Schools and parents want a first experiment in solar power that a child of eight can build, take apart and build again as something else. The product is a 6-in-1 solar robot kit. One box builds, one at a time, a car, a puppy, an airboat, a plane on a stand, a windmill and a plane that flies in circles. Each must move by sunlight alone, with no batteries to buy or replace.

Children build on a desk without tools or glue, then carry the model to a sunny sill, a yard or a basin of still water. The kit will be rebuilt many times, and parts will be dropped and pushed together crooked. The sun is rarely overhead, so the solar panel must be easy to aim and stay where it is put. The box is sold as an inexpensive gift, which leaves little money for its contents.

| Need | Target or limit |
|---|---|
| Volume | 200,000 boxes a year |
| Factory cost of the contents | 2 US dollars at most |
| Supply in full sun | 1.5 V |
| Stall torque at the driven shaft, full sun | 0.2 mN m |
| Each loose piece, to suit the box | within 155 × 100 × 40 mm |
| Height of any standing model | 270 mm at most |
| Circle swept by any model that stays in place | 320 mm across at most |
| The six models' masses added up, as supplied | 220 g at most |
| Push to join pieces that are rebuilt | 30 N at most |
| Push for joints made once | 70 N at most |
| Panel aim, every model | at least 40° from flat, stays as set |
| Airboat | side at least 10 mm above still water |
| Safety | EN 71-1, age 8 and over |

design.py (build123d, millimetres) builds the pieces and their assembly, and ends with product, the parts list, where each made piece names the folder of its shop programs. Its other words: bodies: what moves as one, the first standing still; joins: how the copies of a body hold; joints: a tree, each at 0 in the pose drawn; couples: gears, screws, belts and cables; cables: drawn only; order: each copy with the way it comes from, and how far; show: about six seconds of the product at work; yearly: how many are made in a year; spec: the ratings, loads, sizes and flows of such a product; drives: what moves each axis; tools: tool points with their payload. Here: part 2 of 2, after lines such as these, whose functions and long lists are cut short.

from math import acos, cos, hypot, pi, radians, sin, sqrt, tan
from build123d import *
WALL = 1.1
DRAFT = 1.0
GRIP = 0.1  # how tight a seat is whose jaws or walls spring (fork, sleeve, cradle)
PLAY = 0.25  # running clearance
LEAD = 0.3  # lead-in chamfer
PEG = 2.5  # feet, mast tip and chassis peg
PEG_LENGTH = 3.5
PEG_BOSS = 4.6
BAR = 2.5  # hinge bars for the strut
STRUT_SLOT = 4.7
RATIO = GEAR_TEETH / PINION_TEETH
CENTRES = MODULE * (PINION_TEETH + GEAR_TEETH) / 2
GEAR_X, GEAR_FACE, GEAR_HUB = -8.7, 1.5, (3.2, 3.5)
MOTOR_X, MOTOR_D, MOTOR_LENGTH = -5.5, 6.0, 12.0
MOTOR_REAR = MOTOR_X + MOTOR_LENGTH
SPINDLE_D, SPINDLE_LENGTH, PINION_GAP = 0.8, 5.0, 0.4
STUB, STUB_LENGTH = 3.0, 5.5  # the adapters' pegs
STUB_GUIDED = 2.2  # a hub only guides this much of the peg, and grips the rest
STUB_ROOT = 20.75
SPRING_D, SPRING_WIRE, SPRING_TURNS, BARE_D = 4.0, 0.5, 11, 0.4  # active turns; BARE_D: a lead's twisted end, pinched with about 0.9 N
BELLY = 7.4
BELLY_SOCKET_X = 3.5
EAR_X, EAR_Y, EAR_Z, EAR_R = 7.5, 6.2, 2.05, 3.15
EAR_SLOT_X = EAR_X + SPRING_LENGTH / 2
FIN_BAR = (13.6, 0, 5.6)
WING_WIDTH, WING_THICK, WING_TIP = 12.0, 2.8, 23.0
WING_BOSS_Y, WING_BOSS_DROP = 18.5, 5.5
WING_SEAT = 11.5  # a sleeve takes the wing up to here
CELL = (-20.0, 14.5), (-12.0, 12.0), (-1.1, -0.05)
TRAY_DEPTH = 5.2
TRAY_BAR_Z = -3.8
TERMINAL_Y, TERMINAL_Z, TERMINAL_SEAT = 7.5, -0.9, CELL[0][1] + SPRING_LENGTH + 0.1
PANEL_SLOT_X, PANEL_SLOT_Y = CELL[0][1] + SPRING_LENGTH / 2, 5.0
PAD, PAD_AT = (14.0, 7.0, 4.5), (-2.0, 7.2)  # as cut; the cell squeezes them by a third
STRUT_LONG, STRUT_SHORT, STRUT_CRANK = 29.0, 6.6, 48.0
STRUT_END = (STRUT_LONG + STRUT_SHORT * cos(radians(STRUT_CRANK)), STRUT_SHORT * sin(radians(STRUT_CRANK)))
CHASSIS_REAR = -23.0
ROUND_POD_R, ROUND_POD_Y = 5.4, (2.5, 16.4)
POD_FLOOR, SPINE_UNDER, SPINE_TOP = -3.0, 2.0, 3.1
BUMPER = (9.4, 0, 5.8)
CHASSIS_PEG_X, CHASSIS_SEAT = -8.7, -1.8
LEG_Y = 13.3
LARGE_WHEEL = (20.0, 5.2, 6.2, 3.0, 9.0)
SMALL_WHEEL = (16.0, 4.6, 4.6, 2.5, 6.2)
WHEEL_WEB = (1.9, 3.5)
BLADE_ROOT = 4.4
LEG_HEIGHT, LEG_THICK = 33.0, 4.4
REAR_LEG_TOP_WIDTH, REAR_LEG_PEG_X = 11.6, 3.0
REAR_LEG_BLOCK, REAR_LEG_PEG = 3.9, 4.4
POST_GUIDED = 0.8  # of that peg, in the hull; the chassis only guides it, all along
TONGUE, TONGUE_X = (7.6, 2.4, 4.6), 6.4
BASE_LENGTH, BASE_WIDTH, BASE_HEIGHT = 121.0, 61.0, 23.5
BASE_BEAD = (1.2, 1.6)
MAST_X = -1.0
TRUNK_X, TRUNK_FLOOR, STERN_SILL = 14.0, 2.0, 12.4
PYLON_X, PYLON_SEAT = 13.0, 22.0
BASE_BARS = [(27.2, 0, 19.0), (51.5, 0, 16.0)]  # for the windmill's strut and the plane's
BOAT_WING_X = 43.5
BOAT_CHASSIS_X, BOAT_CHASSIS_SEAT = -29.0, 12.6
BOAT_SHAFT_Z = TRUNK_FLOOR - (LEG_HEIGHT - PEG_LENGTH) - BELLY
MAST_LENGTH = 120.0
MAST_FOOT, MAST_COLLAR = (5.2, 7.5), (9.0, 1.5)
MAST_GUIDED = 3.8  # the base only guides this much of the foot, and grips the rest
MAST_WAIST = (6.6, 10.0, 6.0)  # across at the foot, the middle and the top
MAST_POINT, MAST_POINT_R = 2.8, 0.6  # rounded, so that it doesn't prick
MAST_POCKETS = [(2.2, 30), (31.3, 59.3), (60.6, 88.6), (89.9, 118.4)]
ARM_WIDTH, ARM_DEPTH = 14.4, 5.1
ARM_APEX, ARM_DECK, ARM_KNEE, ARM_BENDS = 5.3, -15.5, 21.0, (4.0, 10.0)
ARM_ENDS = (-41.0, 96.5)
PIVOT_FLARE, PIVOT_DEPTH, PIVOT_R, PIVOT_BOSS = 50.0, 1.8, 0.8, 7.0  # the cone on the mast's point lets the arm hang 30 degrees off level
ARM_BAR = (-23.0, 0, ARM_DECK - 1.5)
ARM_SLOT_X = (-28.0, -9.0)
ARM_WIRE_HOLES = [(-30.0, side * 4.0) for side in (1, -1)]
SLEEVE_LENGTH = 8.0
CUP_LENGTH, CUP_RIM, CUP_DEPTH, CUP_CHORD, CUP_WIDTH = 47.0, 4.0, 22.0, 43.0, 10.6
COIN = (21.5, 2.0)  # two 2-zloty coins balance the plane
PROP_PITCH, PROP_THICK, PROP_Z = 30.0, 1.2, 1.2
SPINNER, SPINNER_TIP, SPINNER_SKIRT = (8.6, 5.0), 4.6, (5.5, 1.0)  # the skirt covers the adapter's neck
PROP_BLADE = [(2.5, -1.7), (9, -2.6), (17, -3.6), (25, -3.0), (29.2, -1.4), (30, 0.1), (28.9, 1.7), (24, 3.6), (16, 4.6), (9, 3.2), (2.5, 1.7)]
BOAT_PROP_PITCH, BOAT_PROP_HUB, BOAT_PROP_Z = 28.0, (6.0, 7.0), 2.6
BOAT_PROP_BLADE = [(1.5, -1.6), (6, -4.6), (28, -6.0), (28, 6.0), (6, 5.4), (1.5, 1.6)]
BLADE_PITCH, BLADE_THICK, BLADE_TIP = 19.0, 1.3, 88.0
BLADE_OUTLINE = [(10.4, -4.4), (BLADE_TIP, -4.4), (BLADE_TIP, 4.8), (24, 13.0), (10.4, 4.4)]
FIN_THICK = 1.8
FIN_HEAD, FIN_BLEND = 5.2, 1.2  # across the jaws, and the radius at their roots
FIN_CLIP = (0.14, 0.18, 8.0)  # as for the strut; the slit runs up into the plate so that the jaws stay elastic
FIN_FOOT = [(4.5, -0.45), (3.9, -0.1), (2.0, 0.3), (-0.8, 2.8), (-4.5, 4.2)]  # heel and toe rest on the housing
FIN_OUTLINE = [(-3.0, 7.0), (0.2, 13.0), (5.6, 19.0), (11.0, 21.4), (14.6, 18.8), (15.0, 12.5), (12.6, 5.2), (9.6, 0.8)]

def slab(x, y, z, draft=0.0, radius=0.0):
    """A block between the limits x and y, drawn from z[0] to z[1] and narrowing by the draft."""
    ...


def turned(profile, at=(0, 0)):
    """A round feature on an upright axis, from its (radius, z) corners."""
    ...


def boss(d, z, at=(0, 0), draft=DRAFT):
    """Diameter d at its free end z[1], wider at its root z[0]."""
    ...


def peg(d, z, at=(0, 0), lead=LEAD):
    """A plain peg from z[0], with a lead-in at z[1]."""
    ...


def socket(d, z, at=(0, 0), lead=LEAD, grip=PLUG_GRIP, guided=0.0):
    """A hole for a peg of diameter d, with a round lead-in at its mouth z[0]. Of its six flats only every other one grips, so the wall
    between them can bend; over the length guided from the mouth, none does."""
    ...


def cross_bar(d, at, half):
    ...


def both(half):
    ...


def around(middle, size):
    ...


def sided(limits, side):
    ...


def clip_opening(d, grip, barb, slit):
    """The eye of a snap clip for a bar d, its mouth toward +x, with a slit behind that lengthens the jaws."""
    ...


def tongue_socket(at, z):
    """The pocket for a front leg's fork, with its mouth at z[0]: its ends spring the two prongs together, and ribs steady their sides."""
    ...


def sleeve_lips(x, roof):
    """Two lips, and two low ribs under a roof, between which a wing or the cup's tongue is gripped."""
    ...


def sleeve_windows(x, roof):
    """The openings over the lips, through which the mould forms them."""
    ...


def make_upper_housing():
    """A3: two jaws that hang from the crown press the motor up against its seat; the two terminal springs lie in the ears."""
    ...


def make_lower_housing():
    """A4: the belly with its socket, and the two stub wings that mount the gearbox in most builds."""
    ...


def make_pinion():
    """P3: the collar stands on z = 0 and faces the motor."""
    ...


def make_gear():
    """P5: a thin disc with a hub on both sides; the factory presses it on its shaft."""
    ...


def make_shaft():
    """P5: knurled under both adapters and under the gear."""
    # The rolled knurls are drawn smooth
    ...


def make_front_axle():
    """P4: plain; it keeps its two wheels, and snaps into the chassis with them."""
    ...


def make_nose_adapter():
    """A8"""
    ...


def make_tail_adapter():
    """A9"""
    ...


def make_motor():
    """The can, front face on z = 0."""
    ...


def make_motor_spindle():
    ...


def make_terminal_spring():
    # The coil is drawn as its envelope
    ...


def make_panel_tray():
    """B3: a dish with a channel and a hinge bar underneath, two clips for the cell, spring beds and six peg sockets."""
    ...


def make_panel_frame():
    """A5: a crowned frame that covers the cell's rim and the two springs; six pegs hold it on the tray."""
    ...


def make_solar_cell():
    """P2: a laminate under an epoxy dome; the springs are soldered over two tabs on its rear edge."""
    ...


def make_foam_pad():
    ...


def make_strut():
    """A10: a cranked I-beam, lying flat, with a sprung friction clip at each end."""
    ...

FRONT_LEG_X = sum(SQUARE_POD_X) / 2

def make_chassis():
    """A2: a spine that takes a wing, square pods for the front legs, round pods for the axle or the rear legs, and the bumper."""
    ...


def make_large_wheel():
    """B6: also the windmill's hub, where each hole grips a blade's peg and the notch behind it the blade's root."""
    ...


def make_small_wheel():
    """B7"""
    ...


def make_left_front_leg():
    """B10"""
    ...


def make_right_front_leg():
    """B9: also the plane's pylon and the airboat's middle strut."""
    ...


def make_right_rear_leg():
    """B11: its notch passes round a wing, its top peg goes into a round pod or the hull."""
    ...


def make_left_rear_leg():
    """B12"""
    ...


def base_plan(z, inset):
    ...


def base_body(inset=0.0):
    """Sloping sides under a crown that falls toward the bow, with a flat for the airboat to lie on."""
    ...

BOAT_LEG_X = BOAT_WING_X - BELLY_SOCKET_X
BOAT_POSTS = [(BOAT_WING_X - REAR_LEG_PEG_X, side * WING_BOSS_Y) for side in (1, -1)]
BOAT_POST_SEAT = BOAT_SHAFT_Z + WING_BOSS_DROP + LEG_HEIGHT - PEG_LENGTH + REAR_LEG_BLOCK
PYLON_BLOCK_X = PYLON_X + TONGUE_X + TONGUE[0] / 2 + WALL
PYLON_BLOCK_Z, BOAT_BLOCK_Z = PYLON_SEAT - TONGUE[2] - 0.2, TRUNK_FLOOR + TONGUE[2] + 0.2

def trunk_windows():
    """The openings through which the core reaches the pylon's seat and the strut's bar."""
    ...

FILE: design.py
def make_base():
    """A7: the stand, and turned over the airboat's hull; the slot is walled far above the waterline, so no water gets in."""
    top = BASE_HEIGHT
    with BuildPart() as inner:
        add(slab((TRUNK_X - 1.3, BASE_LENGTH / 2), both(STRUT_SLOT / 2 + 1.3), (TRUNK_FLOOR, top), -DRAFT / 2))
        add(boss(MAST_FOOT[0] + 2.8, (top, top - MAST_FOOT[1] - 1.6), (MAST_X, 0)))
        add(boss(PEG_BOSS, (top, BOAT_CHASSIS_SEAT), (BOAT_CHASSIS_X, 0)))
        for at in BOAT_POSTS:
            add(boss(PEG_BOSS + 0.2, (top, BOAT_POST_SEAT), at))
        add(slab(around(BOAT_POSTS[0][0], 1.0), both(WING_BOSS_Y), (BOAT_POST_SEAT + 1, top), -DRAFT / 2))
        add(base_body(WALL / 2), mode=Mode.INTERSECT)
    with BuildPart() as base:
        extrude(base_plan(0, 0), amount=BASE_BEAD[1])
        fillet(base.edges().group_by(Axis.Z)[-1], 0.9)
        add(base_body())
        add(base_body(WALL), mode=Mode.SUBTRACT)
        add(inner.part)
        add(slab((TRUNK_X, BASE_LENGTH / 2 - 5), both(STRUT_SLOT / 2 + 0.15), (top + 1, TRUNK_FLOOR + WALL), DRAFT / 2), mode=Mode.SUBTRACT)
        add(slab((BASE_LENGTH / 2 - 9, BASE_LENGTH), both(STRUT_SLOT / 2 + 0.15), (top + 1, STERN_SILL), DRAFT / 2), mode=Mode.SUBTRACT)
        add(slab((TRUNK_X - 0.2, PYLON_BLOCK_X), both(STRUT_SLOT / 2 + 0.4), (PYLON_BLOCK_Z, PYLON_SEAT), DRAFT))
        add(slab(around(BOAT_LEG_X - TONGUE_X, TONGUE[0] + 2.2), both(STRUT_SLOT / 2 + 0.4), (TRUNK_FLOOR + 0.5, BOAT_BLOCK_Z), DRAFT))
        add(trunk_windows(), mode=Mode.SUBTRACT)
        add([cross_bar(BAR, at, STRUT_SLOT / 2 + 0.6) for at in BASE_BARS])
        add(tongue_socket((PYLON_X + TONGUE_X, 0), (PYLON_SEAT, PYLON_BLOCK_Z)) + tongue_socket((BOAT_LEG_X - TONGUE_X, 0), (TRUNK_FLOOR, BOAT_BLOCK_Z)), mode=Mode.SUBTRACT)
        add(socket(MAST_FOOT[0], (top, top - MAST_FOOT[1] - 0.4), (MAST_X, 0), 0.5, guided=MAST_GUIDED), mode=Mode.SUBTRACT)
        add(socket(PEG, (BOAT_CHASSIS_SEAT, BOAT_CHASSIS_SEAT + 5.6), (BOAT_CHASSIS_X, 0)), mode=Mode.SUBTRACT)
        for at in BOAT_POSTS:
            add([socket(PEG, (BOAT_POST_SEAT, BOAT_POST_SEAT + REAR_LEG_PEG + 0.2), at, guided=POST_GUIDED), boss(1.9, (BOAT_POST_SEAT, top - 5.5), at)], mode=Mode.SUBTRACT)
        with BuildSketch(Plane.XY.offset(top)):
            with Locations((MAST_X, 0)):
                Circle(MAST_COLLAR[0] / 2 + 0.7)
                Circle(MAST_COLLAR[0] / 2 - 0.4, mode=Mode.SUBTRACT)
        extrude(amount=-0.25, mode=Mode.SUBTRACT)
    return base.part


MAST_TIP = MAST_LENGTH + PEG_LENGTH + MAST_POINT


def mast_spindle(inset=0.0):
    with BuildPart() as spindle:
        with BuildSketch(Plane.XZ):
            with BuildLine():
                foot, middle, top = (d / 2 - inset for d in MAST_WAIST)
                Polyline((foot, 0), (0, 0), (0, MAST_LENGTH), (top, MAST_LENGTH))
                ThreePointArc((top, MAST_LENGTH), (middle, MAST_LENGTH / 2), (foot, 0))
            make_face()
        revolve(axis=Axis.Z)
    return spindle.part


def make_mast():
    """B1: cored from behind in four pockets."""
    with BuildPart() as mast:
        add([mast_spindle(), peg(MAST_FOOT[0], (0, -MAST_FOOT[1]), lead=0.5)])
        add(turned([(MAST_COLLAR[0] / 2, 0), (MAST_COLLAR[0] / 2, MAST_COLLAR[1] - 0.5), (MAST_COLLAR[0] / 2 - 0.6, MAST_COLLAR[1])]))
        with BuildSketch(Plane.XZ) as tip:
            Polygon((0, MAST_LENGTH), (PEG / 2, MAST_LENGTH), (PEG / 2, MAST_LENGTH + PEG_LENGTH), (MAST_POINT_R - 0.15, MAST_TIP), (0, MAST_TIP), align=None)
            fillet(tip.vertices().sort_by_distance((MAST_POINT_R, MAST_TIP, 0))[0], MAST_POINT_R - 0.05)
        revolve(axis=Axis.Z)
        with BuildPart(mode=Mode.SUBTRACT):
            add(mast_spindle(2.05))
            with BuildSketch(Plane.YZ) as mouth:
                with BuildLine():
                    foot, middle, top = (d / 2 - 2.03 for d in MAST_WAIST)
                    ThreePointArc((top, MAST_LENGTH), (middle, MAST_LENGTH / 2), (foot, 0))
                    ThreePointArc((-top, MAST_LENGTH), (-middle, MAST_LENGTH / 2), (-foot, 0))
                    Line((foot, 0), (-foot, 0))
                    Line((top, MAST_LENGTH), (-top, MAST_LENGTH))
                make_face()
            extrude(amount=6, dir=(1, 0, 0), taper=-DRAFT)
            with BuildSketch(Plane.YZ.offset(-6)):
                for low, high in MAST_POCKETS:
                    with Locations((0, (low + high) / 2)):
                        Rectangle(12, high - low)
            extrude(amount=13, taper=-DRAFT / 2, mode=Mode.INTERSECT)
    return mast.part


def under_arm(depth):
    """All that lies more than this depth under the arm's cranked top face."""
    rise = (ARM_APEX - ARM_DECK) / ARM_KNEE
    deck, apex = ARM_DECK - depth, ARM_APEX - depth * hypot(1, rise)
    knee, left, right = (apex - deck) / rise, ARM_ENDS[0] - 20, ARM_ENDS[1] + 20
    bends = [(-knee, deck), (0, apex), (knee, deck)]
    with BuildPart() as room:
        with BuildSketch(Plane.XZ) as side:
            Polygon((right, -40), (right, deck), *reversed(bends), (left, deck), (left, -40), align=None)
            for corner, radius in zip(bends, (ARM_BENDS[0] + depth, ARM_BENDS[1] - depth, ARM_BENDS[0] + depth)):
                fillet(side.vertices().sort_by_distance((*corner, 0))[0], radius)
        extrude(amount=30, both=True)
    return room.part


ARM_SLEEVES = [(ARM_ENDS[0] + 1.2, ARM_ENDS[0] + SLEEVE_LENGTH - 1.2), (ARM_ENDS[1] - 5.2, ARM_ENDS[1] - 1.2)]
ARM_ROOF = ARM_DECK - 1.2


def make_arm():
    """A1: a cranked channel that hangs on the mast's point, with a sleeve at each end."""
    keel = ARM_DECK - ARM_DEPTH
    with BuildPart() as channel:
        add(under_arm(ARM_DECK - ARM_ROOF))
        add(slab((ARM_ENDS[0] - 1, ARM_ENDS[1] + 1), both(WING_WIDTH / 2 + 0.15), (keel - 1, ARM_APEX), DRAFT / 2), mode=Mode.INTERSECT)
    with BuildPart() as arm:
        add(slab(ARM_ENDS, both(ARM_WIDTH / 2 + 0.1), (keel - 1, ARM_APEX), DRAFT / 2))
        add(under_arm(0), mode=Mode.INTERSECT)
        fillet(arm.edges().filter_by(lambda e: abs(e.center().Y) > WING_WIDTH / 2 and e.center().Z > ARM_DECK - 0.1), 0.9)
        add([under_arm(ARM_DEPTH), channel.part], mode=Mode.SUBTRACT)
        add(slab(around(ARM_BAR[0], 4.4), both(STRUT_SLOT / 2 + WALL), (ARM_BAR[2] - 1.5, ARM_ROOF + 0.3), -DRAFT))
        add([slab(ARM_SLOT_X, both(STRUT_SLOT / 2), (ARM_BAR[2], z), -DRAFT) for z in (keel, ARM_APEX)], mode=Mode.SUBTRACT)
        add(cross_bar(BAR, ARM_BAR, STRUT_SLOT / 2 + 0.3))
        add(boss(PIVOT_BOSS, (ARM_APEX, -PIVOT_DEPTH)) & under_arm(WALL / 2))
        with BuildSketch(Plane.XZ):
            with BuildLine():
                flare = radians(PIVOT_FLARE)
                r, z = PIVOT_R * cos(flare), PIVOT_R * (sin(flare) - 1)
                Polyline((0, 0), (0, -PIVOT_DEPTH), (r + (z + PIVOT_DEPTH) * tan(flare), -PIVOT_DEPTH), (r, z))
                TangentArc((0, 0), (r, z), tangent=(1, 0))
            make_face()
        revolve(axis=Axis.Z, mode=Mode.SUBTRACT)
        for x in ARM_SLEEVES:
            add(sleeve_lips(x, ARM_ROOF))
            for side in (1, -1):
                add(slab(x, sided(((WING_WIDTH - GRIP) / 2, WING_WIDTH / 2 + 0.4), side), (ARM_ROOF + 0.1, ARM_ROOF - WING_THICK)))
            add(sleeve_windows(x, ARM_ROOF), mode=Mode.SUBTRACT)
        with Locations(*[(*at, ARM_DECK) for at in ARM_WIRE_HOLES]):
            Hole(1.1, 2)
    return arm.part


CUP_X = -CUP_LENGTH / 2
CUP_R = (CUP_CHORD ** 2 / 4 + (CUP_DEPTH - CUP_RIM) ** 2) / (2 * (CUP_DEPTH - CUP_RIM))


def cup_bowl(inset=0.0):
    with BuildPart() as bowl:
        add(cross_bar(2 * (CUP_R - inset), (CUP_X, 0, CUP_R - CUP_DEPTH), ARM_WIDTH))
        add(slab(around(CUP_X, CUP_CHORD + 1.6 - 2 * inset), both(CUP_WIDTH / 2 - inset), (0, -CUP_DEPTH - 1), 2), mode=Mode.INTERSECT)
    return bowl.part


def make_coin_cup():
    """A6: a half-round pocket under a rim that carries on the arm; origin at the arm's end, on its top face."""
    with BuildPart() as cup:
        add(slab((-CUP_LENGTH, 0), both(ARM_WIDTH / 2), (-CUP_RIM, 0), DRAFT, 1.5))
        fillet(cup.edges().group_by(Axis.Z)[-1], 0.9)
        add(cup_bowl())
        add(cup_bowl(WALL), mode=Mode.SUBTRACT)
        roof = ARM_ROOF - ARM_DECK
        add(slab((-0.5, SLEEVE_LENGTH), both(WING_WIDTH / 2), (roof, roof - WING_THICK), radius=0.8))
        add(slab((1.0, SLEEVE_LENGTH - 1.0), both(WING_WIDTH / 2 - 1.8), (roof - WING_THICK, roof - WALL), DRAFT), mode=Mode.SUBTRACT)
    return cup.part


def make_coin():
    with BuildPart() as coin:
        Cylinder(COIN[0] / 2, COIN[1])
    return coin.part


# ================================================================ rotors and fin
def blade_plane(pitch, z):
    return Plane((0, 0, z), x_dir=(1, 0, 0), z_dir=(0, sin(radians(pitch)), cos(radians(pitch))))


def vane(outline, pitch, z, thick):
    """A flat blade with rounded edges, set at its pitch."""
    with BuildPart() as plate:
        extrude(outline, amount=thick / 2, both=True)
        fillet(plate.edges().filter_by(Plane.XY), 0.4)
    return blade_plane(pitch, z) * plate.part


def make_propeller():
    """B2: two slim blades on a spinner, through whose tip the adapter's peg shows."""
    with BuildSketch() as outline:
        with BuildLine():
            Spline(PROP_BLADE)
            Line(PROP_BLADE[-1], PROP_BLADE[0])
        make_face()
    with BuildPart() as propeller:
        with BuildSketch(Plane.XZ):
            with BuildLine():
                r, high, (neck, skirt) = SPINNER[0] / 2, SPINNER[1], SPINNER_SKIRT
                Polyline((SPINNER_TIP / 2, high), (0, high), (0, 0), (neck / 2 - 0.1, 0), (neck / 2, -skirt), (r - 0.05, -skirt), (r, PROP_Z))
                TangentArc((r, PROP_Z), (SPINNER_TIP / 2, high), tangent=(-0.02, 1))
            make_face()
        revolve(axis=Axis.Z)
        with PolarLocations(0, 2):
            add(vane(outline.sketch, PROP_PITCH, PROP_Z, PROP_THICK))
        add(socket(STUB, (0, STUB_LENGTH), guided=STUB_GUIDED), mode=Mode.SUBTRACT)
    return propeller.part


def make_boat_propeller():
    """B4: two broad blades with square tips."""
    with BuildSketch() as outline:
        Polygon(*BOAT_PROP_BLADE, align=None)
        fillet(outline.vertices().filter_by(lambda v: v.X > 4), 1.6)
    with BuildPart() as propeller:
        r, high = BOAT_PROP_HUB[0] / 2, BOAT_PROP_HUB[1]
        add(turned([(r - 0.05, 0), (r, BOAT_PROP_Z), (r - 0.1, high - 0.8), (r - 0.9, high)]))
        with PolarLocations(0, 2):
            add(vane(outline.sketch, BOAT_PROP_PITCH, BOAT_PROP_Z, PROP_THICK))
        add(socket(STUB, (0, STUB_LENGTH + 0.3), guided=STUB_GUIDED), mode=Mode.SUBTRACT)
    return propeller.part


BLADE_Z = 0.9


def make_windmill_blade():
    """B5: drawn in its place on the large wheel; a square peg on the root enters the wheel's web."""
    with BuildSketch() as outline:
        Polygon(*BLADE_OUTLINE, align=None)
        for corner, radius in zip(BLADE_OUTLINE, (1.0, 4.4, 5.0, 14.0, 1.0)):
            fillet(outline.vertices().sort_by_distance((*corner, 0))[0], radius)
    hole_radius, hole = LARGE_WHEEL[2:4]
    with BuildPart() as blade:
        add(vane(outline.sketch, BLADE_PITCH, BLADE_Z, BLADE_THICK))
        add(Solid.make_cone(1.8, 0.55, 17, Plane((BLADE_OUTLINE[0][0], 0, BLADE_Z), z_dir=(1, 0, 0))))
        add(slab((hole_radius - 2.0, BLADE_OUTLINE[0][0] + 1.6), both(BLADE_ROOT / 2), (WHEEL_WEB[0], -0.4), radius=0.6))
        add(slab(around(hole_radius, hole), both(hole / 2), (WHEEL_WEB[0], WHEEL_WEB[1] + 0.7), radius=0.62))
        chamfer(blade.faces().filter_by(Plane.XY).sort_by(Axis.Z)[-1].edges(), LEAD)
    return blade.part


FIN_MOUTH = -110.0


def make_fin():
    """B8: its clip takes the gearbox's cross bar, or as the puppy's tail an adapter's peg."""
    with BuildPart() as fin:
        with BuildSketch() as plate:
            with BuildLine():
                Spline(FIN_OUTLINE)
                Polyline(FIN_OUTLINE[-1], *FIN_FOOT, FIN_OUTLINE[0])
            make_face()
            add(SlotCenterPoint((-FIN_HEAD / 2, 0), (0, 0), FIN_HEAD, mode=Mode.PRIVATE).rotate(Axis.Z, FIN_MOUTH))
            for root in ((FIN_HEAD / 2, 0, 0), (-FIN_HEAD / 3, 3, 0)):
                fillet(plate.vertices().sort_by_distance(root)[0], FIN_BLEND)
            add(clip_opening(STUB, *FIN_CLIP).rotate(Axis.Z, FIN_MOUTH), mode=Mode.SUBTRACT)
        extrude(amount=FIN_THICK / 2, both=True)
        for side in (1, -1):  # the rudder's panel lines
            with BuildSketch(Plane.XY.offset(side * FIN_THICK / 2)):
                with Locations(Pos(7.8, 11.2) * Rot(0, 0, 72)):
                    Rectangle(17.0, 0.5)
                with Locations((7.6, 13.0)):
                    Rectangle(12.6, 0.5)
            extrude(amount=-side * 0.2, mode=Mode.SUBTRACT)
    return fin.part


# ================================================================ the six builds
BUILDS = ("car", "puppy", "airboat", "plane", "windmill", "revolving plane")
SPOTS = [(-134, 12, -34), (186, 465, 26), (63, 294, 20), (5, 8, 50), (157, -22, 50), (-26, 298, 46)]  # x, y and heading on the table
ARM_HEADING, FIN_RAKE = -80, 6
# strut: which way it leans (+1 toward +x), rise of its long leg, crank at the foot; module: nose toward +x, nose lifted by
PANEL_POSES = [(-1, 7, False, True, -12), (-1, 0, False, False, -35), (-1, 10, False, True, -11),
               (1, 4, False, True, 0), (1, 12, False, True, 1), (1, 45, True, True, -2)]
ROTOR_ANGLES = {"rear wheel": 20, "front wheel": 5, "tail": -135, "airboat": 35, "plane": 24, "windmill": 26, "revolving plane": 22}

CAR, PUPPY, BOAT, PLANE, WINDMILL, REVOLVER = (Pos(x, y) * Rot(0, 0, heading) for x, y, heading in SPOTS)
OVER = Rot(0, 180, 0)
HULL = BOAT * Pos(0, 0, BASE_HEIGHT) * Rot(180, 0, 0)
BASES = [HULL, PLANE, WINDMILL, REVOLVER]
CHASSIS = [CAR * Pos(0, 0, SMALL_WHEEL[0] / 2), PUPPY * Pos(0, 0, LEG_HEIGHT - POD_FLOOR),
           HULL * Pos(BOAT_CHASSIS_X + CHASSIS_PEG_X, 0, BOAT_CHASSIS_SEAT + CHASSIS_SEAT) * OVER]
MASTS = [base * Pos(MAST_X, 0, BASE_HEIGHT) for base in (WINDMILL, REVOLVER)]
ARM = MASTS[1] * Pos(0, 0, MAST_TIP) * Rot(0, 0, ARM_HEADING)
CUP = ARM * Pos(ARM_ENDS[0], 0, ARM_DECK)
GEARBOXES = [CHASSIS[0] * Pos(CHASSIS_REAR - WING_SEAT, 0, SPINE_UNDER) * Rot(0, 0, -90),
             CHASSIS[1] * Pos(CHASSIS_PEG_X + BELLY_SOCKET_X, 0, CHASSIS_SEAT - BELLY) * OVER,
             HULL * Pos(BOAT_WING_X, 0, BOAT_SHAFT_Z) * OVER,
             PLANE * Pos(PYLON_X - BELLY_SOCKET_X, 0, PYLON_SEAT + LEG_HEIGHT - PEG_LENGTH + BELLY),
             MASTS[0] * Pos(-BELLY_SOCKET_X, 0, MAST_LENGTH + BELLY),
             ARM * Pos(ARM_ENDS[1] + WING_SEAT, 0, ARM_ROOF) * Rot(0, 0, 90)]
STRUT_FEET = [*(chassis * Pos(BUMPER) for chassis in CHASSIS), PLANE * Pos(BASE_BARS[1]), WINDMILL * Pos(BASE_BARS[0]), ARM * Pos(ARM_BAR)]

TO_NOSE, TO_TAIL = Rot(0, -90, 0), Rot(0, 90, 0)
NOSE_STUB, TAIL_STUB = Pos(-STUB_ROOT, 0, 0) * TO_NOSE, Pos(STUB_ROOT, 0, 0) * TO_TAIL
MOTOR_SEAT = Pos(MOTOR_X, 0, CENTRES) * TO_NOSE
UPRIGHT, UPRIGHT_ABOUT = Rot(90, 0, 0), Rot(0, 0, 180) * Rot(90, 0, 0)


def strut_and_panel(foot, lean, rise, cranked_foot, nose_forward, lift):
    """Where the strut and the module lie, from the strut's foot and the two hand-set angles."""
    slope = foot * Rot(0, 0, 90 - 90 * lean) * Rot(0, -rise, 0)
    strut = slope * UPRIGHT * (Pos(STRUT_END) * Rot(0, 0, 180) if cranked_foot else Pos())
    top = (foot.inverse() * strut * Pos((0, 0) if cranked_foot else STRUT_END)).position
    return strut, foot * Pos(top) * Rot(0, 0, 180 * nose_forward) * Rot(0, lift, 0) * Pos(0, 0, -TRAY_BAR_Z)


STRUTS, PANELS = zip(*(strut_and_panel(foot, *pose) for foot, pose in zip(STRUT_FEET, PANEL_POSES)))
FRONT_AXLE = CHASSIS[0] * Rot(90, 0, 0)
HUB = GEARBOXES[4] * NOSE_STUB * Rot(0, 0, ROTOR_ANGLES["windmill"])
BOAT_LEG_Z = BOAT_SHAFT_Z + WING_BOSS_DROP - PEG_LENGTH
TAIL_FIN = GEARBOXES[1] * NOSE_STUB * Pos(0, 0, FIN_THICK / 2) * Rot(0, 0, ROTOR_ANGLES["tail"])
FINS = [GEARBOXES[k] * Pos(FIN_BAR) * UPRIGHT * Rot(0, 0, -FIN_RAKE) for k in (3, 5)]
PUPPY_FEET = CHASSIS[1] * Pos(0, 0, POD_FLOOR - LEG_HEIGHT)

if __name__ == "__main__":
    upper, lower, motor, spindle, pinion, gear = make_upper_housing(), make_lower_housing(), make_motor(), make_motor_spindle(), make_pinion(), make_gear()
    shaft, nose_adapter, tail_adapter, spring = make_shaft(), make_nose_adapter(), make_tail_adapter(), make_terminal_spring()
    tray, frame, cell, pad, strut = make_panel_tray(), make_panel_frame(), make_solar_cell(), make_foam_pad(), make_strut()
    chassis, base, mast, fin, propeller, blade = make_chassis(), make_base(), make_mast(), make_fin(), make_propeller(), make_windmill_blade()
    large_wheel, small_wheel, coin = make_large_wheel(), make_small_wheel(), make_coin()
    right_front_leg, right_rear_leg, left_rear_leg = make_right_front_leg(), make_right_rear_leg(), make_left_rear_leg()
    assembly = Compound(children=[
        *[at * base for at in BASES],  # Base
        *[at * chassis for at in CHASSIS],  # Chassis
        *[at * mast for at in MASTS],  # Mast
        *[at * upper for at in GEARBOXES],  # Upper housing
        *[at * lower for at in GEARBOXES],  # Lower housing
        *[at * MOTOR_SEAT * motor for at in GEARBOXES],  # Motor
        *[at * MOTOR_SEAT * spindle for at in GEARBOXES],  # Motor spindle
        *[at * MOTOR_SEAT * Pos(0, 0, PINION_GAP) * pinion for at in GEARBOXES],  # Pinion
        *[at * TO_TAIL * shaft for at in GEARBOXES],  # Shaft
        *[at * Pos(GEAR_X, 0, 0) * TO_TAIL * gear for at in GEARBOXES],  # Gear
        *[at * NOSE_STUB * nose_adapter for at in GEARBOXES],  # Nose adapter
        *[at * TAIL_STUB * tail_adapter for at in GEARBOXES],  # Tail adapter
        *[at * Pos(EAR_X, y, EAR_Z) * TO_TAIL * spring for at in GEARBOXES for y in both(EAR_Y)],  # Terminal spring

        *[at * Pos(CELL[0][1], y, TERMINAL_Z) * TO_TAIL * spring for at in PANELS for y in both(TERMINAL_Y)],  # Terminal spring
        *[at * tray for at in PANELS],  # Panel tray
        *[at * Pos(PAD_AT[0], y, WALL - TRAY_DEPTH) * pad for at in PANELS for y in both(PAD_AT[1])],  # Foam pad
        *[at * cell for at in PANELS],  # Solar cell
        *[at * frame for at in PANELS],  # Panel frame
        *[at * strut for at in STRUTS],  # Strut
        FRONT_AXLE * make_front_axle(),  # Front axle-1
        *[FRONT_AXLE * Rot(turn, 0, 0) * Pos(0, 0, ROUND_POD_Y[1] + PLAY) * Rot(0, 0, ROTOR_ANGLES["front wheel"]) * small_wheel for turn in (0, 180)],  # Small wheel
        *[GEARBOXES[0] * stub * Rot(0, 0, ROTOR_ANGLES["rear wheel"]) * large_wheel for stub in (NOSE_STUB, TAIL_STUB)],  # Large wheel
        HUB * large_wheel,  # Large wheel-3
        *[HUB * Rot(0, 0, 120 * k) * blade for k in range(3)],  # Windmill blade
        PUPPY_FEET * Pos(FRONT_LEG_X - TONGUE_X, -LEG_Y, 0) * UPRIGHT * make_left_front_leg(),  # Left front leg-1
        PUPPY_FEET * Pos(FRONT_LEG_X - TONGUE_X, LEG_Y, 0) * UPRIGHT * right_front_leg,  # Right front leg-1
        PUPPY_FEET * Pos(REAR_LEG_PEG_X, -LEG_Y, 0) * UPRIGHT_ABOUT * left_rear_leg,  # Left rear leg-1
        PUPPY_FEET * Pos(REAR_LEG_PEG_X, LEG_Y, 0) * UPRIGHT_ABOUT * right_rear_leg,  # Right rear leg-1
        HULL * Pos(BOAT_LEG_X, 0, TRUNK_FLOOR - LEG_HEIGHT) * UPRIGHT_ABOUT * right_front_leg,  # Right front leg-2
        HULL * Pos(BOAT_WING_X, -WING_BOSS_Y, BOAT_LEG_Z) * UPRIGHT_ABOUT * left_rear_leg,  # Left rear leg-2
        HULL * Pos(BOAT_WING_X, WING_BOSS_Y, BOAT_LEG_Z) * UPRIGHT_ABOUT * right_rear_leg,  # Right rear leg-2
        PLANE * Pos(PYLON_X, 0, PYLON_SEAT + LEG_HEIGHT) * Rot(-90, 0, 0) * right_front_leg,  # Right front leg-3
        TAIL_FIN * fin,  # Fin-1
        *[at * fin for at in FINS],  # Fin
        GEARBOXES[2] * NOSE_STUB * Rot(0, 0, ROTOR_ANGLES["airboat"]) * make_boat_propeller(),  # Boat propeller-1
        *[GEARBOXES[k] * NOSE_STUB * Rot(0, 0, ROTOR_ANGLES[BUILDS[k]]) * propeller for k in (3, 5)],  # Propeller
        ARM * make_arm(),  # Arm-1
        CUP * make_coin_cup(),  # Coin cup-1
        *[CUP * Pos(CUP_X, y, COIN[0] / 2 + WALL - CUP_DEPTH) * UPRIGHT * coin for y in both(COIN[1] / 2)],  # Coin
    ])

# ================================================================ pieces, joints, wiring and order of assembly
WHITE, GREEN = "white plastic", "#1f9a2e plastic"
MOULDED = {WHITE: ["Base", "Chassis", "Upper housing", "Lower housing", "Nose adapter", "Tail adapter", "Panel frame", "Strut", "Arm", "Coin cup"],
           GREEN: ["Mast", "Panel tray", "Large wheel", "Small wheel", "Windmill blade", "Propeller", "Boat propeller", "Fin",
                   "Left front leg", "Right front leg", "Left rear leg", "Right rear leg"]}


def made(name, material, finish):
    return {"folder": name.lower().replace(" ", "_"), "material": material, "finish": finish}


MOTOR_RPM, STALL_TORQUE = 12000, 0.0002  # N m at the output shaft, from the cell's 75 mA
MOTOR_NAME = f"coreless DC motor 6 x 12 mm, 1.2 V, {MOTOR_RPM} rpm, 0.09 W"
pieces = {
    **{name: made(name, "ABS", finish) for finish, names in MOULDED.items() for name in names},
    **{name: made(name, material, finish) for name, material, finish in (
        ("Pinion", "acetal (POM)", "yellow plastic"), ("Gear", "acetal (POM)", WHITE),
        ("Shaft", "stainless steel 304", "stainless steel"), ("Front axle", "stainless steel 304", "stainless steel"),
        ("Terminal spring", "spring steel", "nickel"), ("Foam pad", "foam", "white foam"))},
    "Motor": {"bought": MOTOR_NAME, "material": "steel", "finish": "nickel", "grams": 1.3},
    "Motor spindle": {"bought": MOTOR_NAME, "material": "steel", "finish": "steel", "grams": 0.06},
    "Solar cell": {"bought": "epoxy solar cell 1.5 V 75 mA", "material": "epoxy", "finish": "#131c4a plastic", "grams": 2.2},
    "Coin": {"bought": "coin, 2 zloty", "material": "brass", "finish": "brass", "grams": 5.2, "prop": True},
}


def spot(frame, point=(0, 0, 0)):
    return [round(v, 4) for v in (frame * Pos(point)).position]


def way(frame, direction):
    return [round(v, 6) for v in (frame * Pos(direction)).position - frame.position]


X, Y, Z = (1, 0, 0), (0, 1, 0), (0, 0, 1)
BACK, DOWN = (-1, 0, 0), (0, 0, -1)


def put(copies, frame=None, direction=Z, travel=15):
    step = {"put": [copies] if isinstance(copies, str) else copies}
    return step if frame is None else {**step, "from": way(frame, direction), "travel": travel}


def copies_in(k, *names):
    return [f"{name}-{k + 1}" for name in names]


def pair(k, name):
    return [f"{name}-{2 * k + 1}", f"{name}-{2 * k + 2}"]


def group(name, *steps):
    return {"group": name, "steps": list(steps)}


BLADES = [f"Windmill blade-{k}" for k in (1, 2, 3)]
DRIVEN = [["Large wheel-1", "Large wheel-2"], ["Fin-1"], ["Boat propeller-1"], ["Propeller-1"], ["Large wheel-3", *BLADES], ["Propeller-2"]]
CARRIERS = ["car", *["table"] * 4, "arm"]
CAR_TURNS = 1.2  # of the rear wheels
CAR_RUN = CAR_TURNS * pi * LARGE_WHEEL[0]
BAR_OWNERS = ["Chassis-1", "Chassis-2", "Chassis-3", "Base-2", "Base-3", "Arm-1"]
# Each hand-set hinge goes on until the module or the strut meets the build or the table. The short leads let the cell face the sun right down
# to the horizon (car strut to 90 degrees, airboat strut to 75); to fold the module over further, the box's long pair takes their place.
STRUT_RANGES = [(-1, 173), (0, 191), (-11, 88), (-15, 87), (-11, 90), (-8, 45)]
TILT_RANGES = [(-4, 6), (-38, 42), (-8, 61), (-61, 13), (-91, 14), (-43, 44)]

bodies = {"table": [], "car": ["Chassis-1", "Upper housing-1", "Lower housing-1", "Motor-1", "Terminal spring-1", "Terminal spring-2"],
          "front axle": ["Front axle-1", "Small wheel-1", "Small wheel-2"],
          "arm": ["Arm-1", "Coin cup-1", "Coin-1", "Coin-2", "Fin-3", "Upper housing-6", "Lower housing-6", "Motor-6", "Terminal spring-11", "Terminal spring-12"]}
# The arm hangs on a point, so it can also rock, and revolves freely with 8 to 15 g of coins
joints = [{"name": "car run", "type": "slide", "on": "table", "moves": "car", "at": spot(CAR), "axis": way(CAR, X), "range": [0, CAR_RUN], "lifts_off": True},
          {"name": "front axle", "type": "hinge", "on": "car", "moves": "front axle", "at": spot(CHASSIS[0]), "axis": way(CAR, Y)},
          {"name": "arm", "type": "hinge", "on": "table", "moves": "arm", "at": spot(ARM), "axis": Z, "lifts_off": True}]
joins, couples, drives, modules = [], [], [], []

# Gearbox and solar module, the same in every build
for k, (build, box, panel, foot, carrier) in enumerate(zip(BUILDS, GEARBOXES, PANELS, STRUT_FEET, CARRIERS)):
    upper_n, lower_n, motor_n, spindle_n, pinion_n = copies_in(k, "Upper housing", "Lower housing", "Motor", "Motor spindle", "Pinion")
    shaft_n, gear_n, nose_n, tail_n = copies_in(k, "Shaft", "Gear", "Nose adapter", "Tail adapter")
    tray_n, cell_n, frame_n, strut_n = copies_in(k, "Panel tray", "Solar cell", "Panel frame", "Strut")
    pads, motor_springs, cell_springs = pair(k, "Foam pad"), pair(k, "Terminal spring"), pair(len(BUILDS) + k, "Terminal spring")
    bodies |= {f"{build} shaft": [shaft_n, gear_n, nose_n, tail_n, *DRIVEN[k]], f"{build} rotor": [spindle_n, pinion_n],
               f"{build} strut": [strut_n], f"{build} panel": [tray_n, cell_n, frame_n, *pads, *cell_springs]}
    joints += [{"name": f"{build} shaft", "type": "hinge", "on": carrier, "moves": f"{build} shaft", "at": spot(box), "axis": way(box, X)},
               {"name": f"{build} rotor", "type": "hinge", "on": carrier, "moves": f"{build} rotor", "at": spot(box * MOTOR_SEAT), "axis": way(box, X)},
               {"name": f"{build} strut", "type": "hinge", "on": carrier, "moves": f"{build} strut", "at": spot(foot), "axis": way(foot, (0, -PANEL_POSES[k][0], 0)),
                "range": STRUT_RANGES[k], "holds_by": [strut_n, BAR_OWNERS[k]]},
               {"name": f"{build} tilt", "type": "hinge", "on": f"{build} strut", "moves": f"{build} panel", "at": spot(panel, (0, 0, TRAY_BAR_Z)), "axis": way(panel, Y),
                "range": TILT_RANGES[k], "holds_by": [strut_n, tray_n]}]
    couples.append({"follows": f"{build} rotor", "drive": f"{build} shaft", "ratio": -RATIO, "between": [pinion_n, gear_n]})
    drives.append({"joint": f"{build} shaft", "by": [motor_n, spindle_n], "rated": STALL_TORQUE / 2, "peak": STALL_TORQUE, "speed": MOTOR_RPM * 6 / RATIO})
    joins += [[pinion_n, spindle_n, "press"], [motor_n, upper_n, "snap"], [lower_n, upper_n, "press"],
              [gear_n, shaft_n, "press"], [nose_n, shaft_n, "press"], [tail_n, shaft_n, "press"],
              [frame_n, tray_n, "press"], [cell_n, tray_n, "snap"], [strut_n, BAR_OWNERS[k], "snap"], [strut_n, tray_n, "snap"],
              *([pad_n, other, "glue"] for pad_n in pads for other in (tray_n, cell_n)), *([spring_n, cell_n, "solder"] for spring_n in cell_springs)]
    # The factory solders the motor's leads to its two springs on the bench, so the three are laid in the housing together
    modules.append([
        group(f"{build} motor", put([motor_n, spindle_n]), put(pinion_n, box, BACK, 8)),
        group(f"{build} output", put(shaft_n), put(gear_n, box, BACK, 20), put(nose_n, box, BACK, 10), put(tail_n, box, X, 10)),
        group(f"{build} gearbox", put(upper_n), put([f"@{build} motor", *motor_springs], box, DOWN), put(f"@{build} output", box, DOWN), put(lower_n, box, DOWN)),
        group(f"{build} cell", put(cell_n), put(cell_springs, panel, X, 10)),
        group(f"{build} module", put(tray_n), put(pads, panel), put(f"@{build} cell", panel), put(frame_n, panel))])

joins += [["Small wheel-1", "Front axle-1", "press"], ["Small wheel-2", "Front axle-1", "press"], ["Front axle-1", "Chassis-1", "snap"], ["Lower housing-1", "Chassis-1", "press"],
          ["Large wheel-1", "Nose adapter-1", "press"], ["Large wheel-2", "Tail adapter-1", "press"],
          ["Chassis-2", "Lower housing-2", "press"], ["Fin-1", "Nose adapter-2", "press"],
          *([f"{side} front leg-1", "Chassis-2", "press"] for side in ("Left", "Right")),
          # Nothing grips the puppy's rear legs: the wings in their notches and the chassis over their pegs keep them in
          ["Chassis-3", "Base-1", "press"], ["Boat propeller-1", "Nose adapter-3", "press"],
          *([leg, "Base-1", "press"] for leg in ("Right front leg-2", "Left rear leg-2", "Right rear leg-2")), ["Right front leg-2", "Lower housing-3", "press"],
          ["Right front leg-3", "Base-2", "press"], ["Right front leg-3", "Lower housing-4", "press"], ["Propeller-1", "Nose adapter-4", "press"], ["Fin-2", "Upper housing-4", "snap"],
          ["Mast-1", "Base-3", "press"], ["Mast-1", "Lower housing-5", "press"], ["Large wheel-3", "Nose adapter-5", "press"], *([name, "Large wheel-3", "press"] for name in BLADES),
          ["Mast-2", "Base-4", "press"], ["Coin cup-1", "Arm-1", "press"], ["Lower housing-6", "Arm-1", "press"], ["Propeller-2", "Nose adapter-6", "press"], ["Fin-3", "Upper housing-6", "snap"],
          ["Coin-1", "Coin cup-1", "rests"], ["Coin-2", "Coin cup-1", "rests"]]


def panel_steps(k):
    """The strut snaps on its bar, and the module on the strut."""
    long_leg, crank = X, (-cos(radians(STRUT_CRANK)), -sin(radians(STRUT_CRANK)), 0)
    foot, top = (crank, BACK) if PANEL_POSES[k][2] else (long_leg, tuple(-v for v in crank))
    return put(f"Strut-{k + 1}", STRUTS[k], foot, 8), put(f"@{BUILDS[k]} module", STRUTS[k], top, 10)


FIN_WAY = (-cos(radians(FIN_MOUTH)), -sin(radians(FIN_MOUTH)), 0)
order = [
    *(step for steps in modules for step in steps),
    group("wheel set", put("Front axle-1"), put("Small wheel-1", CAR, (0, -1, 0), 8), put("Small wheel-2", CAR, Y, 8)),
    group("car", put("Chassis-1"), put("@wheel set", CAR, DOWN), panel_steps(0)[0],
          put("@car gearbox", CAR, BACK), put("Large wheel-1", GEARBOXES[0], BACK, 8), put("Large wheel-2", GEARBOXES[0], X, 8), panel_steps(0)[1]),
    group("puppy", put("@puppy gearbox"), put(["Left rear leg-1", "Right rear leg-1"], PUPPY, X), put("Chassis-2", PUPPY),
          put(["Left front leg-1", "Right front leg-1"], PUPPY, DOWN, 8), put("Fin-1", TAIL_FIN, Z, 8), *panel_steps(1)),
    group("airboat", put("Base-1"), put("Chassis-3", BOAT, Z, 25), put(["Right front leg-2", "Left rear leg-2", "Right rear leg-2"], BOAT), put("@airboat gearbox", BOAT),
          put("Boat propeller-1", GEARBOXES[2], BACK, 8), *panel_steps(2)),
    group("plane", put("Base-2"), put("Right front leg-3", PLANE), put("@plane gearbox", PLANE), put("Propeller-1", PLANE, BACK, 8), put("Fin-2", FINS[0], FIN_WAY, 8), *panel_steps(3)),
    group("rotor", put("Large wheel-3"), put(BLADES, HUB, DOWN, 8)),
    group("windmill", put("Base-3"), put("Mast-1", WINDMILL), put("@windmill gearbox", WINDMILL), put("@rotor", HUB, Z, 10), *panel_steps(4)),
    group("beam", put("Arm-1"), put("Coin cup-1", ARM, BACK), put("@revolving plane gearbox", ARM, X), put("Propeller-2", GEARBOXES[5], BACK, 8), put("Fin-3", FINS[1], FIN_WAY, 8),
          put("Coin-1", ARM, Z, 25), put("Coin-2", ARM, Z, 25), *panel_steps(5)),
    group("revolving plane", put("Base-4"), put("Mast-2", REVOLVER), put("@beam", REVOLVER, Z, 25)),
    put("@plane"), *(put(f"@{build}", CAR, Z, 60) for build in ("car", "puppy", "windmill", "revolving plane")), put("@airboat", BOAT, X, 80),
]

LEAD_D, MOTOR_LEAD_D = 0.9, 0.5
LEAD_COLOURS, MOTOR_LEAD_COLOURS = {-1: WHITE, 1: "#12854a plastic"}, {-1: "red plastic", 1: "black plastic"}
# The cell's minus is its spring on +y, the motor's plus (red) the gearbox's spring on -y. The white lead starts on this side of the module and
# always ends on the motor's plus: car, puppy and airboat are wired plus to plus, and the other three turn the other way.
WHITE_STARTS = (-1, -1, -1, 1, 1, 1)
MOTOR_LEAD = [((MOTOR_REAR, 1.7, CENTRES), X), ((MOTOR_REAR + 2.3, 1.7, 4.3), DOWN), ((MOTOR_REAR, 1.7, 2.0), BACK), ((3.3, 4.0, 1.3), (0, 1, -0.3)),
              ((5.6, EAR_Y, 0.5), X), ((EAR_X, EAR_Y, 0.4), X)]  # a loop beside the shaft, then through the slit to the spring's end turn
PUPPY_LOOPS = {-1: [((24, 12.5, 10), (0.8, 1, 0)), ((28, 18, 0), (-0.2, 0, -1))], 1: [((24.5, 7.5, 7.5), X), ((31, 8, 0), DOWN)]}
# A free bow from the module to the arm's wire holes
UNDER_ARM = [((-28, 7.5, 3.5), (-1, -0.1, -0.5)), ((-36, 6, -4), (0, -0.1, -1)), ((-32.5, 4.5, ARM_DECK + 5), (0.8, -0.1, -1)), ((*ARM_WIRE_HOLES[0], ARM_DECK - 0.6), DOWN),
             ((-25.5, 4.8, ARM_DECK - 5), X), ((-11, 4.8, -9.5), (1, 0, 1)), ((0, 4.8, -2), X), ((11, 4.8, -9.5), (1, 0, -1)),
             *(((x, 4.8, ARM_DECK - 3.5), X) for x in (26, 70))]
UP_THE_MAST = [((47, 7, 1), X), ((52.5, 12, 0.4), Y), ((46, 17, 0), BACK), ((14, 1.5, 1.5), BACK), ((4.9, 0.5, 14), Z), ((5.7, 0.5, MAST_LENGTH / 2), Z), ((4.9, 0.5, 106), Z)]
# The leads are 90 and 230 long. On the car and the airboat all their slack lies in free loops under the module, which pay out as the strut is raised
# The other builds need less for their whole ranges, and the rest, which a builder winds round the model, is left out
# For each build: the frame, the way that both leads take side by side, and then the white one's (-1) and the green one's (1) own
LEAD_WAYS = [(CAR, [], {-1: [((-44.5, 11, 17), (-0.2, 0.4, -1)), ((-50.5, 14, 11), (-1, 0.1, 0)), ((-56.5, 13, 16.5), (0, -0.3, 1)), ((-51, 9.5, 22), (1, -0.4, 0)),
                             ((-46.5, 5.5, 17), (0, -0.5, -1)), ((-51, -2, 12.5), (-0.6, -1, 0)), ((-52, -9.5, 16.5), (0.3, -0.8, 0.7)), ((-45.5, -13, 21), (1, 0.1, 0))],
                        1: [((-44.5, -2.5, 22.3), (-0.4, 1, 0)), ((-46, 13, 24), Y), ((-50.3, 17.5, 24), BACK), ((-54.5, 13, 24), (0, -1, 0)), ((-52.5, -3.2, 23), (0.3, -1, -0.1)),
                            ((-43, -9.5, 22.3), (1, -0.2, 0)), ((-34.5, -10.8, 21.8), (1, -0.2, -0.1))]}),
             (PUPPY, [((-8.4, 9.5, 42), DOWN), ((-8.4, 9.5, 36), DOWN), ((-12.6, 9.6, 31.9), BACK)], {}),
             (BOAT, [], {-1: [((1, -3.3, 27), (-0.8, 0.6, -0.5)), ((-6, -6.3, 25), (-0.2, -1, -0.25)), ((0, -11.5, 23), (1, 0, -0.1)),
                              ((13, -9, 24), (1, 0.3, 0.3)), ((24, 0, 33), (0.6, 0.6, 0.6)), ((31, 6, 48), (0.2, 0.1, 1))],
                         1: [((-1.5, 6.5, 26), (-1, 0, -0.3)), ((-7, 11.5, 24), (0, 1, -0.3)), ((-1, 17, 22.5), X),
                             ((11, 9.5, 27), (1, -0.6, 0.7)), ((20, 0, 38), (0.5, -0.6, 0.7)), ((30, -6, 49), (0.4, -0.1, 1))]}),
             (PLANE, [((61.6, 7.5, 18.3), BACK), ((55.5, 7.5, 24.5), (-0.7, 0, 0.7)), ((32, 6.5, 40), (-0.7, 0, 0.7))], {}),
             (MASTS[0], UP_THE_MAST, {}),
             (ARM, UNDER_ARM, {-1: [((83, -1, ARM_DECK - 8.5), (1, 0.6, -0.2)), ((109, 11.5, ARM_DECK - 8.7), X)],
                               1: [((84, 7.5, ARM_DECK - 7.5), (1, 0.4, -0.2)), ((97, 11.5, ARM_DECK - 7.7), X)]})]


def stations(body, frame, side, rows):
    """Points and directions along a wire, mirrored in y for side -1."""
    return [[body, spot(frame, (x, side * y, z)), way(frame, Vector(u, side * v, w).normalized())] for (x, y, z), (u, v, w) in rows]


def lead(k, colour):
    """The white (-1) or the green (1) lead, from its spring in the module to its spring in the gearbox."""
    build, (frame, shared, own) = BUILDS[k], LEAD_WAYS[k]
    leave, loop = (Z, PUPPY_LOOPS[colour]) if build == "puppy" else (DOWN, [])
    enter = Vector({"car": DOWN, "puppy": (0, -0.5, 0.87)}.get(build, Z))
    start = [((PANEL_SLOT_X, TERMINAL_Y, TERMINAL_Z + leave[2] * step), leave) for step in (0, 3)]
    end = [(Vector(EAR_SLOT_X, EAR_Y, EAR_Z) - enter * step, enter) for step in (3.5, 0)]
    return [*stations(f"{build} panel", PANELS[k], -colour * WHITE_STARTS[k], start + loop), *stations(CARRIERS[k], frame, colour, shared),
            *stations(CARRIERS[k], frame, 1, own.get(colour, [])), *stations(CARRIERS[k], GEARBOXES[k], colour, end)]


def bare_end(x, y, z):
    """The twisted end of a lead, where it stands out of its spring."""
    return [((x, y, z), Z), ((x, y, z + 4), Z), ((x + 2.5, y + 0.8, z + 10), (1, 0.3, 1))]


# Supply, the same in each build: one rail, from the solar cell (1.5 V, 75 mA) to the motor (1.2 V). There is no driver, switch or brake; shade stops it.
# Cell - module springs (soldered) - white and green leads (pinched between the coils) - gearbox springs - red and black motor leads (soldered) - motor.
cables = []
for k, (build, box, panel, carrier) in enumerate(zip(BUILDS, GEARBOXES, PANELS, CARRIERS)):
    for side in (-1, 1):
        cables += [{"d": LEAD_D, "finish": LEAD_COLOURS[side], "through": lead(k, side)},
                   {"d": MOTOR_LEAD_D, "finish": MOTOR_LEAD_COLOURS[side], "through": stations(carrier, box, side, MOTOR_LEAD)}]
        if build != "puppy":
            cables.append({"d": BARE_D, "finish": "nickel", "through": stations(f"{build} panel", panel, side, bare_end(PANEL_SLOT_X, TERMINAL_Y, TERMINAL_Z))})
        if build not in ("car", "puppy"):
            cables.append({"d": BARE_D, "finish": "nickel", "through": stations(carrier, box, side, bare_end(EAR_SLOT_X, EAR_Y, EAR_Z))})

SPIN = 6 * 360
show = [{"move": {"car strut": 10, "puppy tilt": 15, "airboat strut": 15, "plane strut": 25, "plane tilt": -15, "windmill strut": 25, "windmill tilt": -30,
                  "revolving plane tilt": -15}, "seconds": 1},
        {"move": {"car run": CAR_RUN, "car shaft": -360 * CAR_TURNS, "front axle": 360 * CAR_TURNS * LARGE_WHEEL[0] / SMALL_WHEEL[0], "puppy shaft": -SPIN,
                  "airboat shaft": -SPIN, "plane shaft": SPIN, "windmill shaft": SPIN / 2, "revolving plane shaft": SPIN, "arm": -360}, "seconds": 5, "steady": True}]

spec = {"grams": 195, "volts": 1.5, "loads": [{"joint": f"{build} shaft", "newton_metres": STALL_TORQUE} for build in BUILDS]}

# The arm's payload is the two coins.
tools = [{"on": "Coin cup-1", "at": spot(CUP, (CUP_X, 0, -CUP_DEPTH / 2)), "payload_kg": 2 * pieces["Coin"]["grams"] / 1000}]

# The yearly number counts boxes. A box holds one gearbox and one module, so the six builds together take pieces from six boxes
product = {"name": "6-in-1 solar robot kit", "yearly": 200000, "pieces": pieces, "bodies": bodies, "joins": joins, "joints": joints,
           "couples": couples, "drives": drives, "tools": tools, "cables": cables, "order": order, "show": show, "spec": spec}
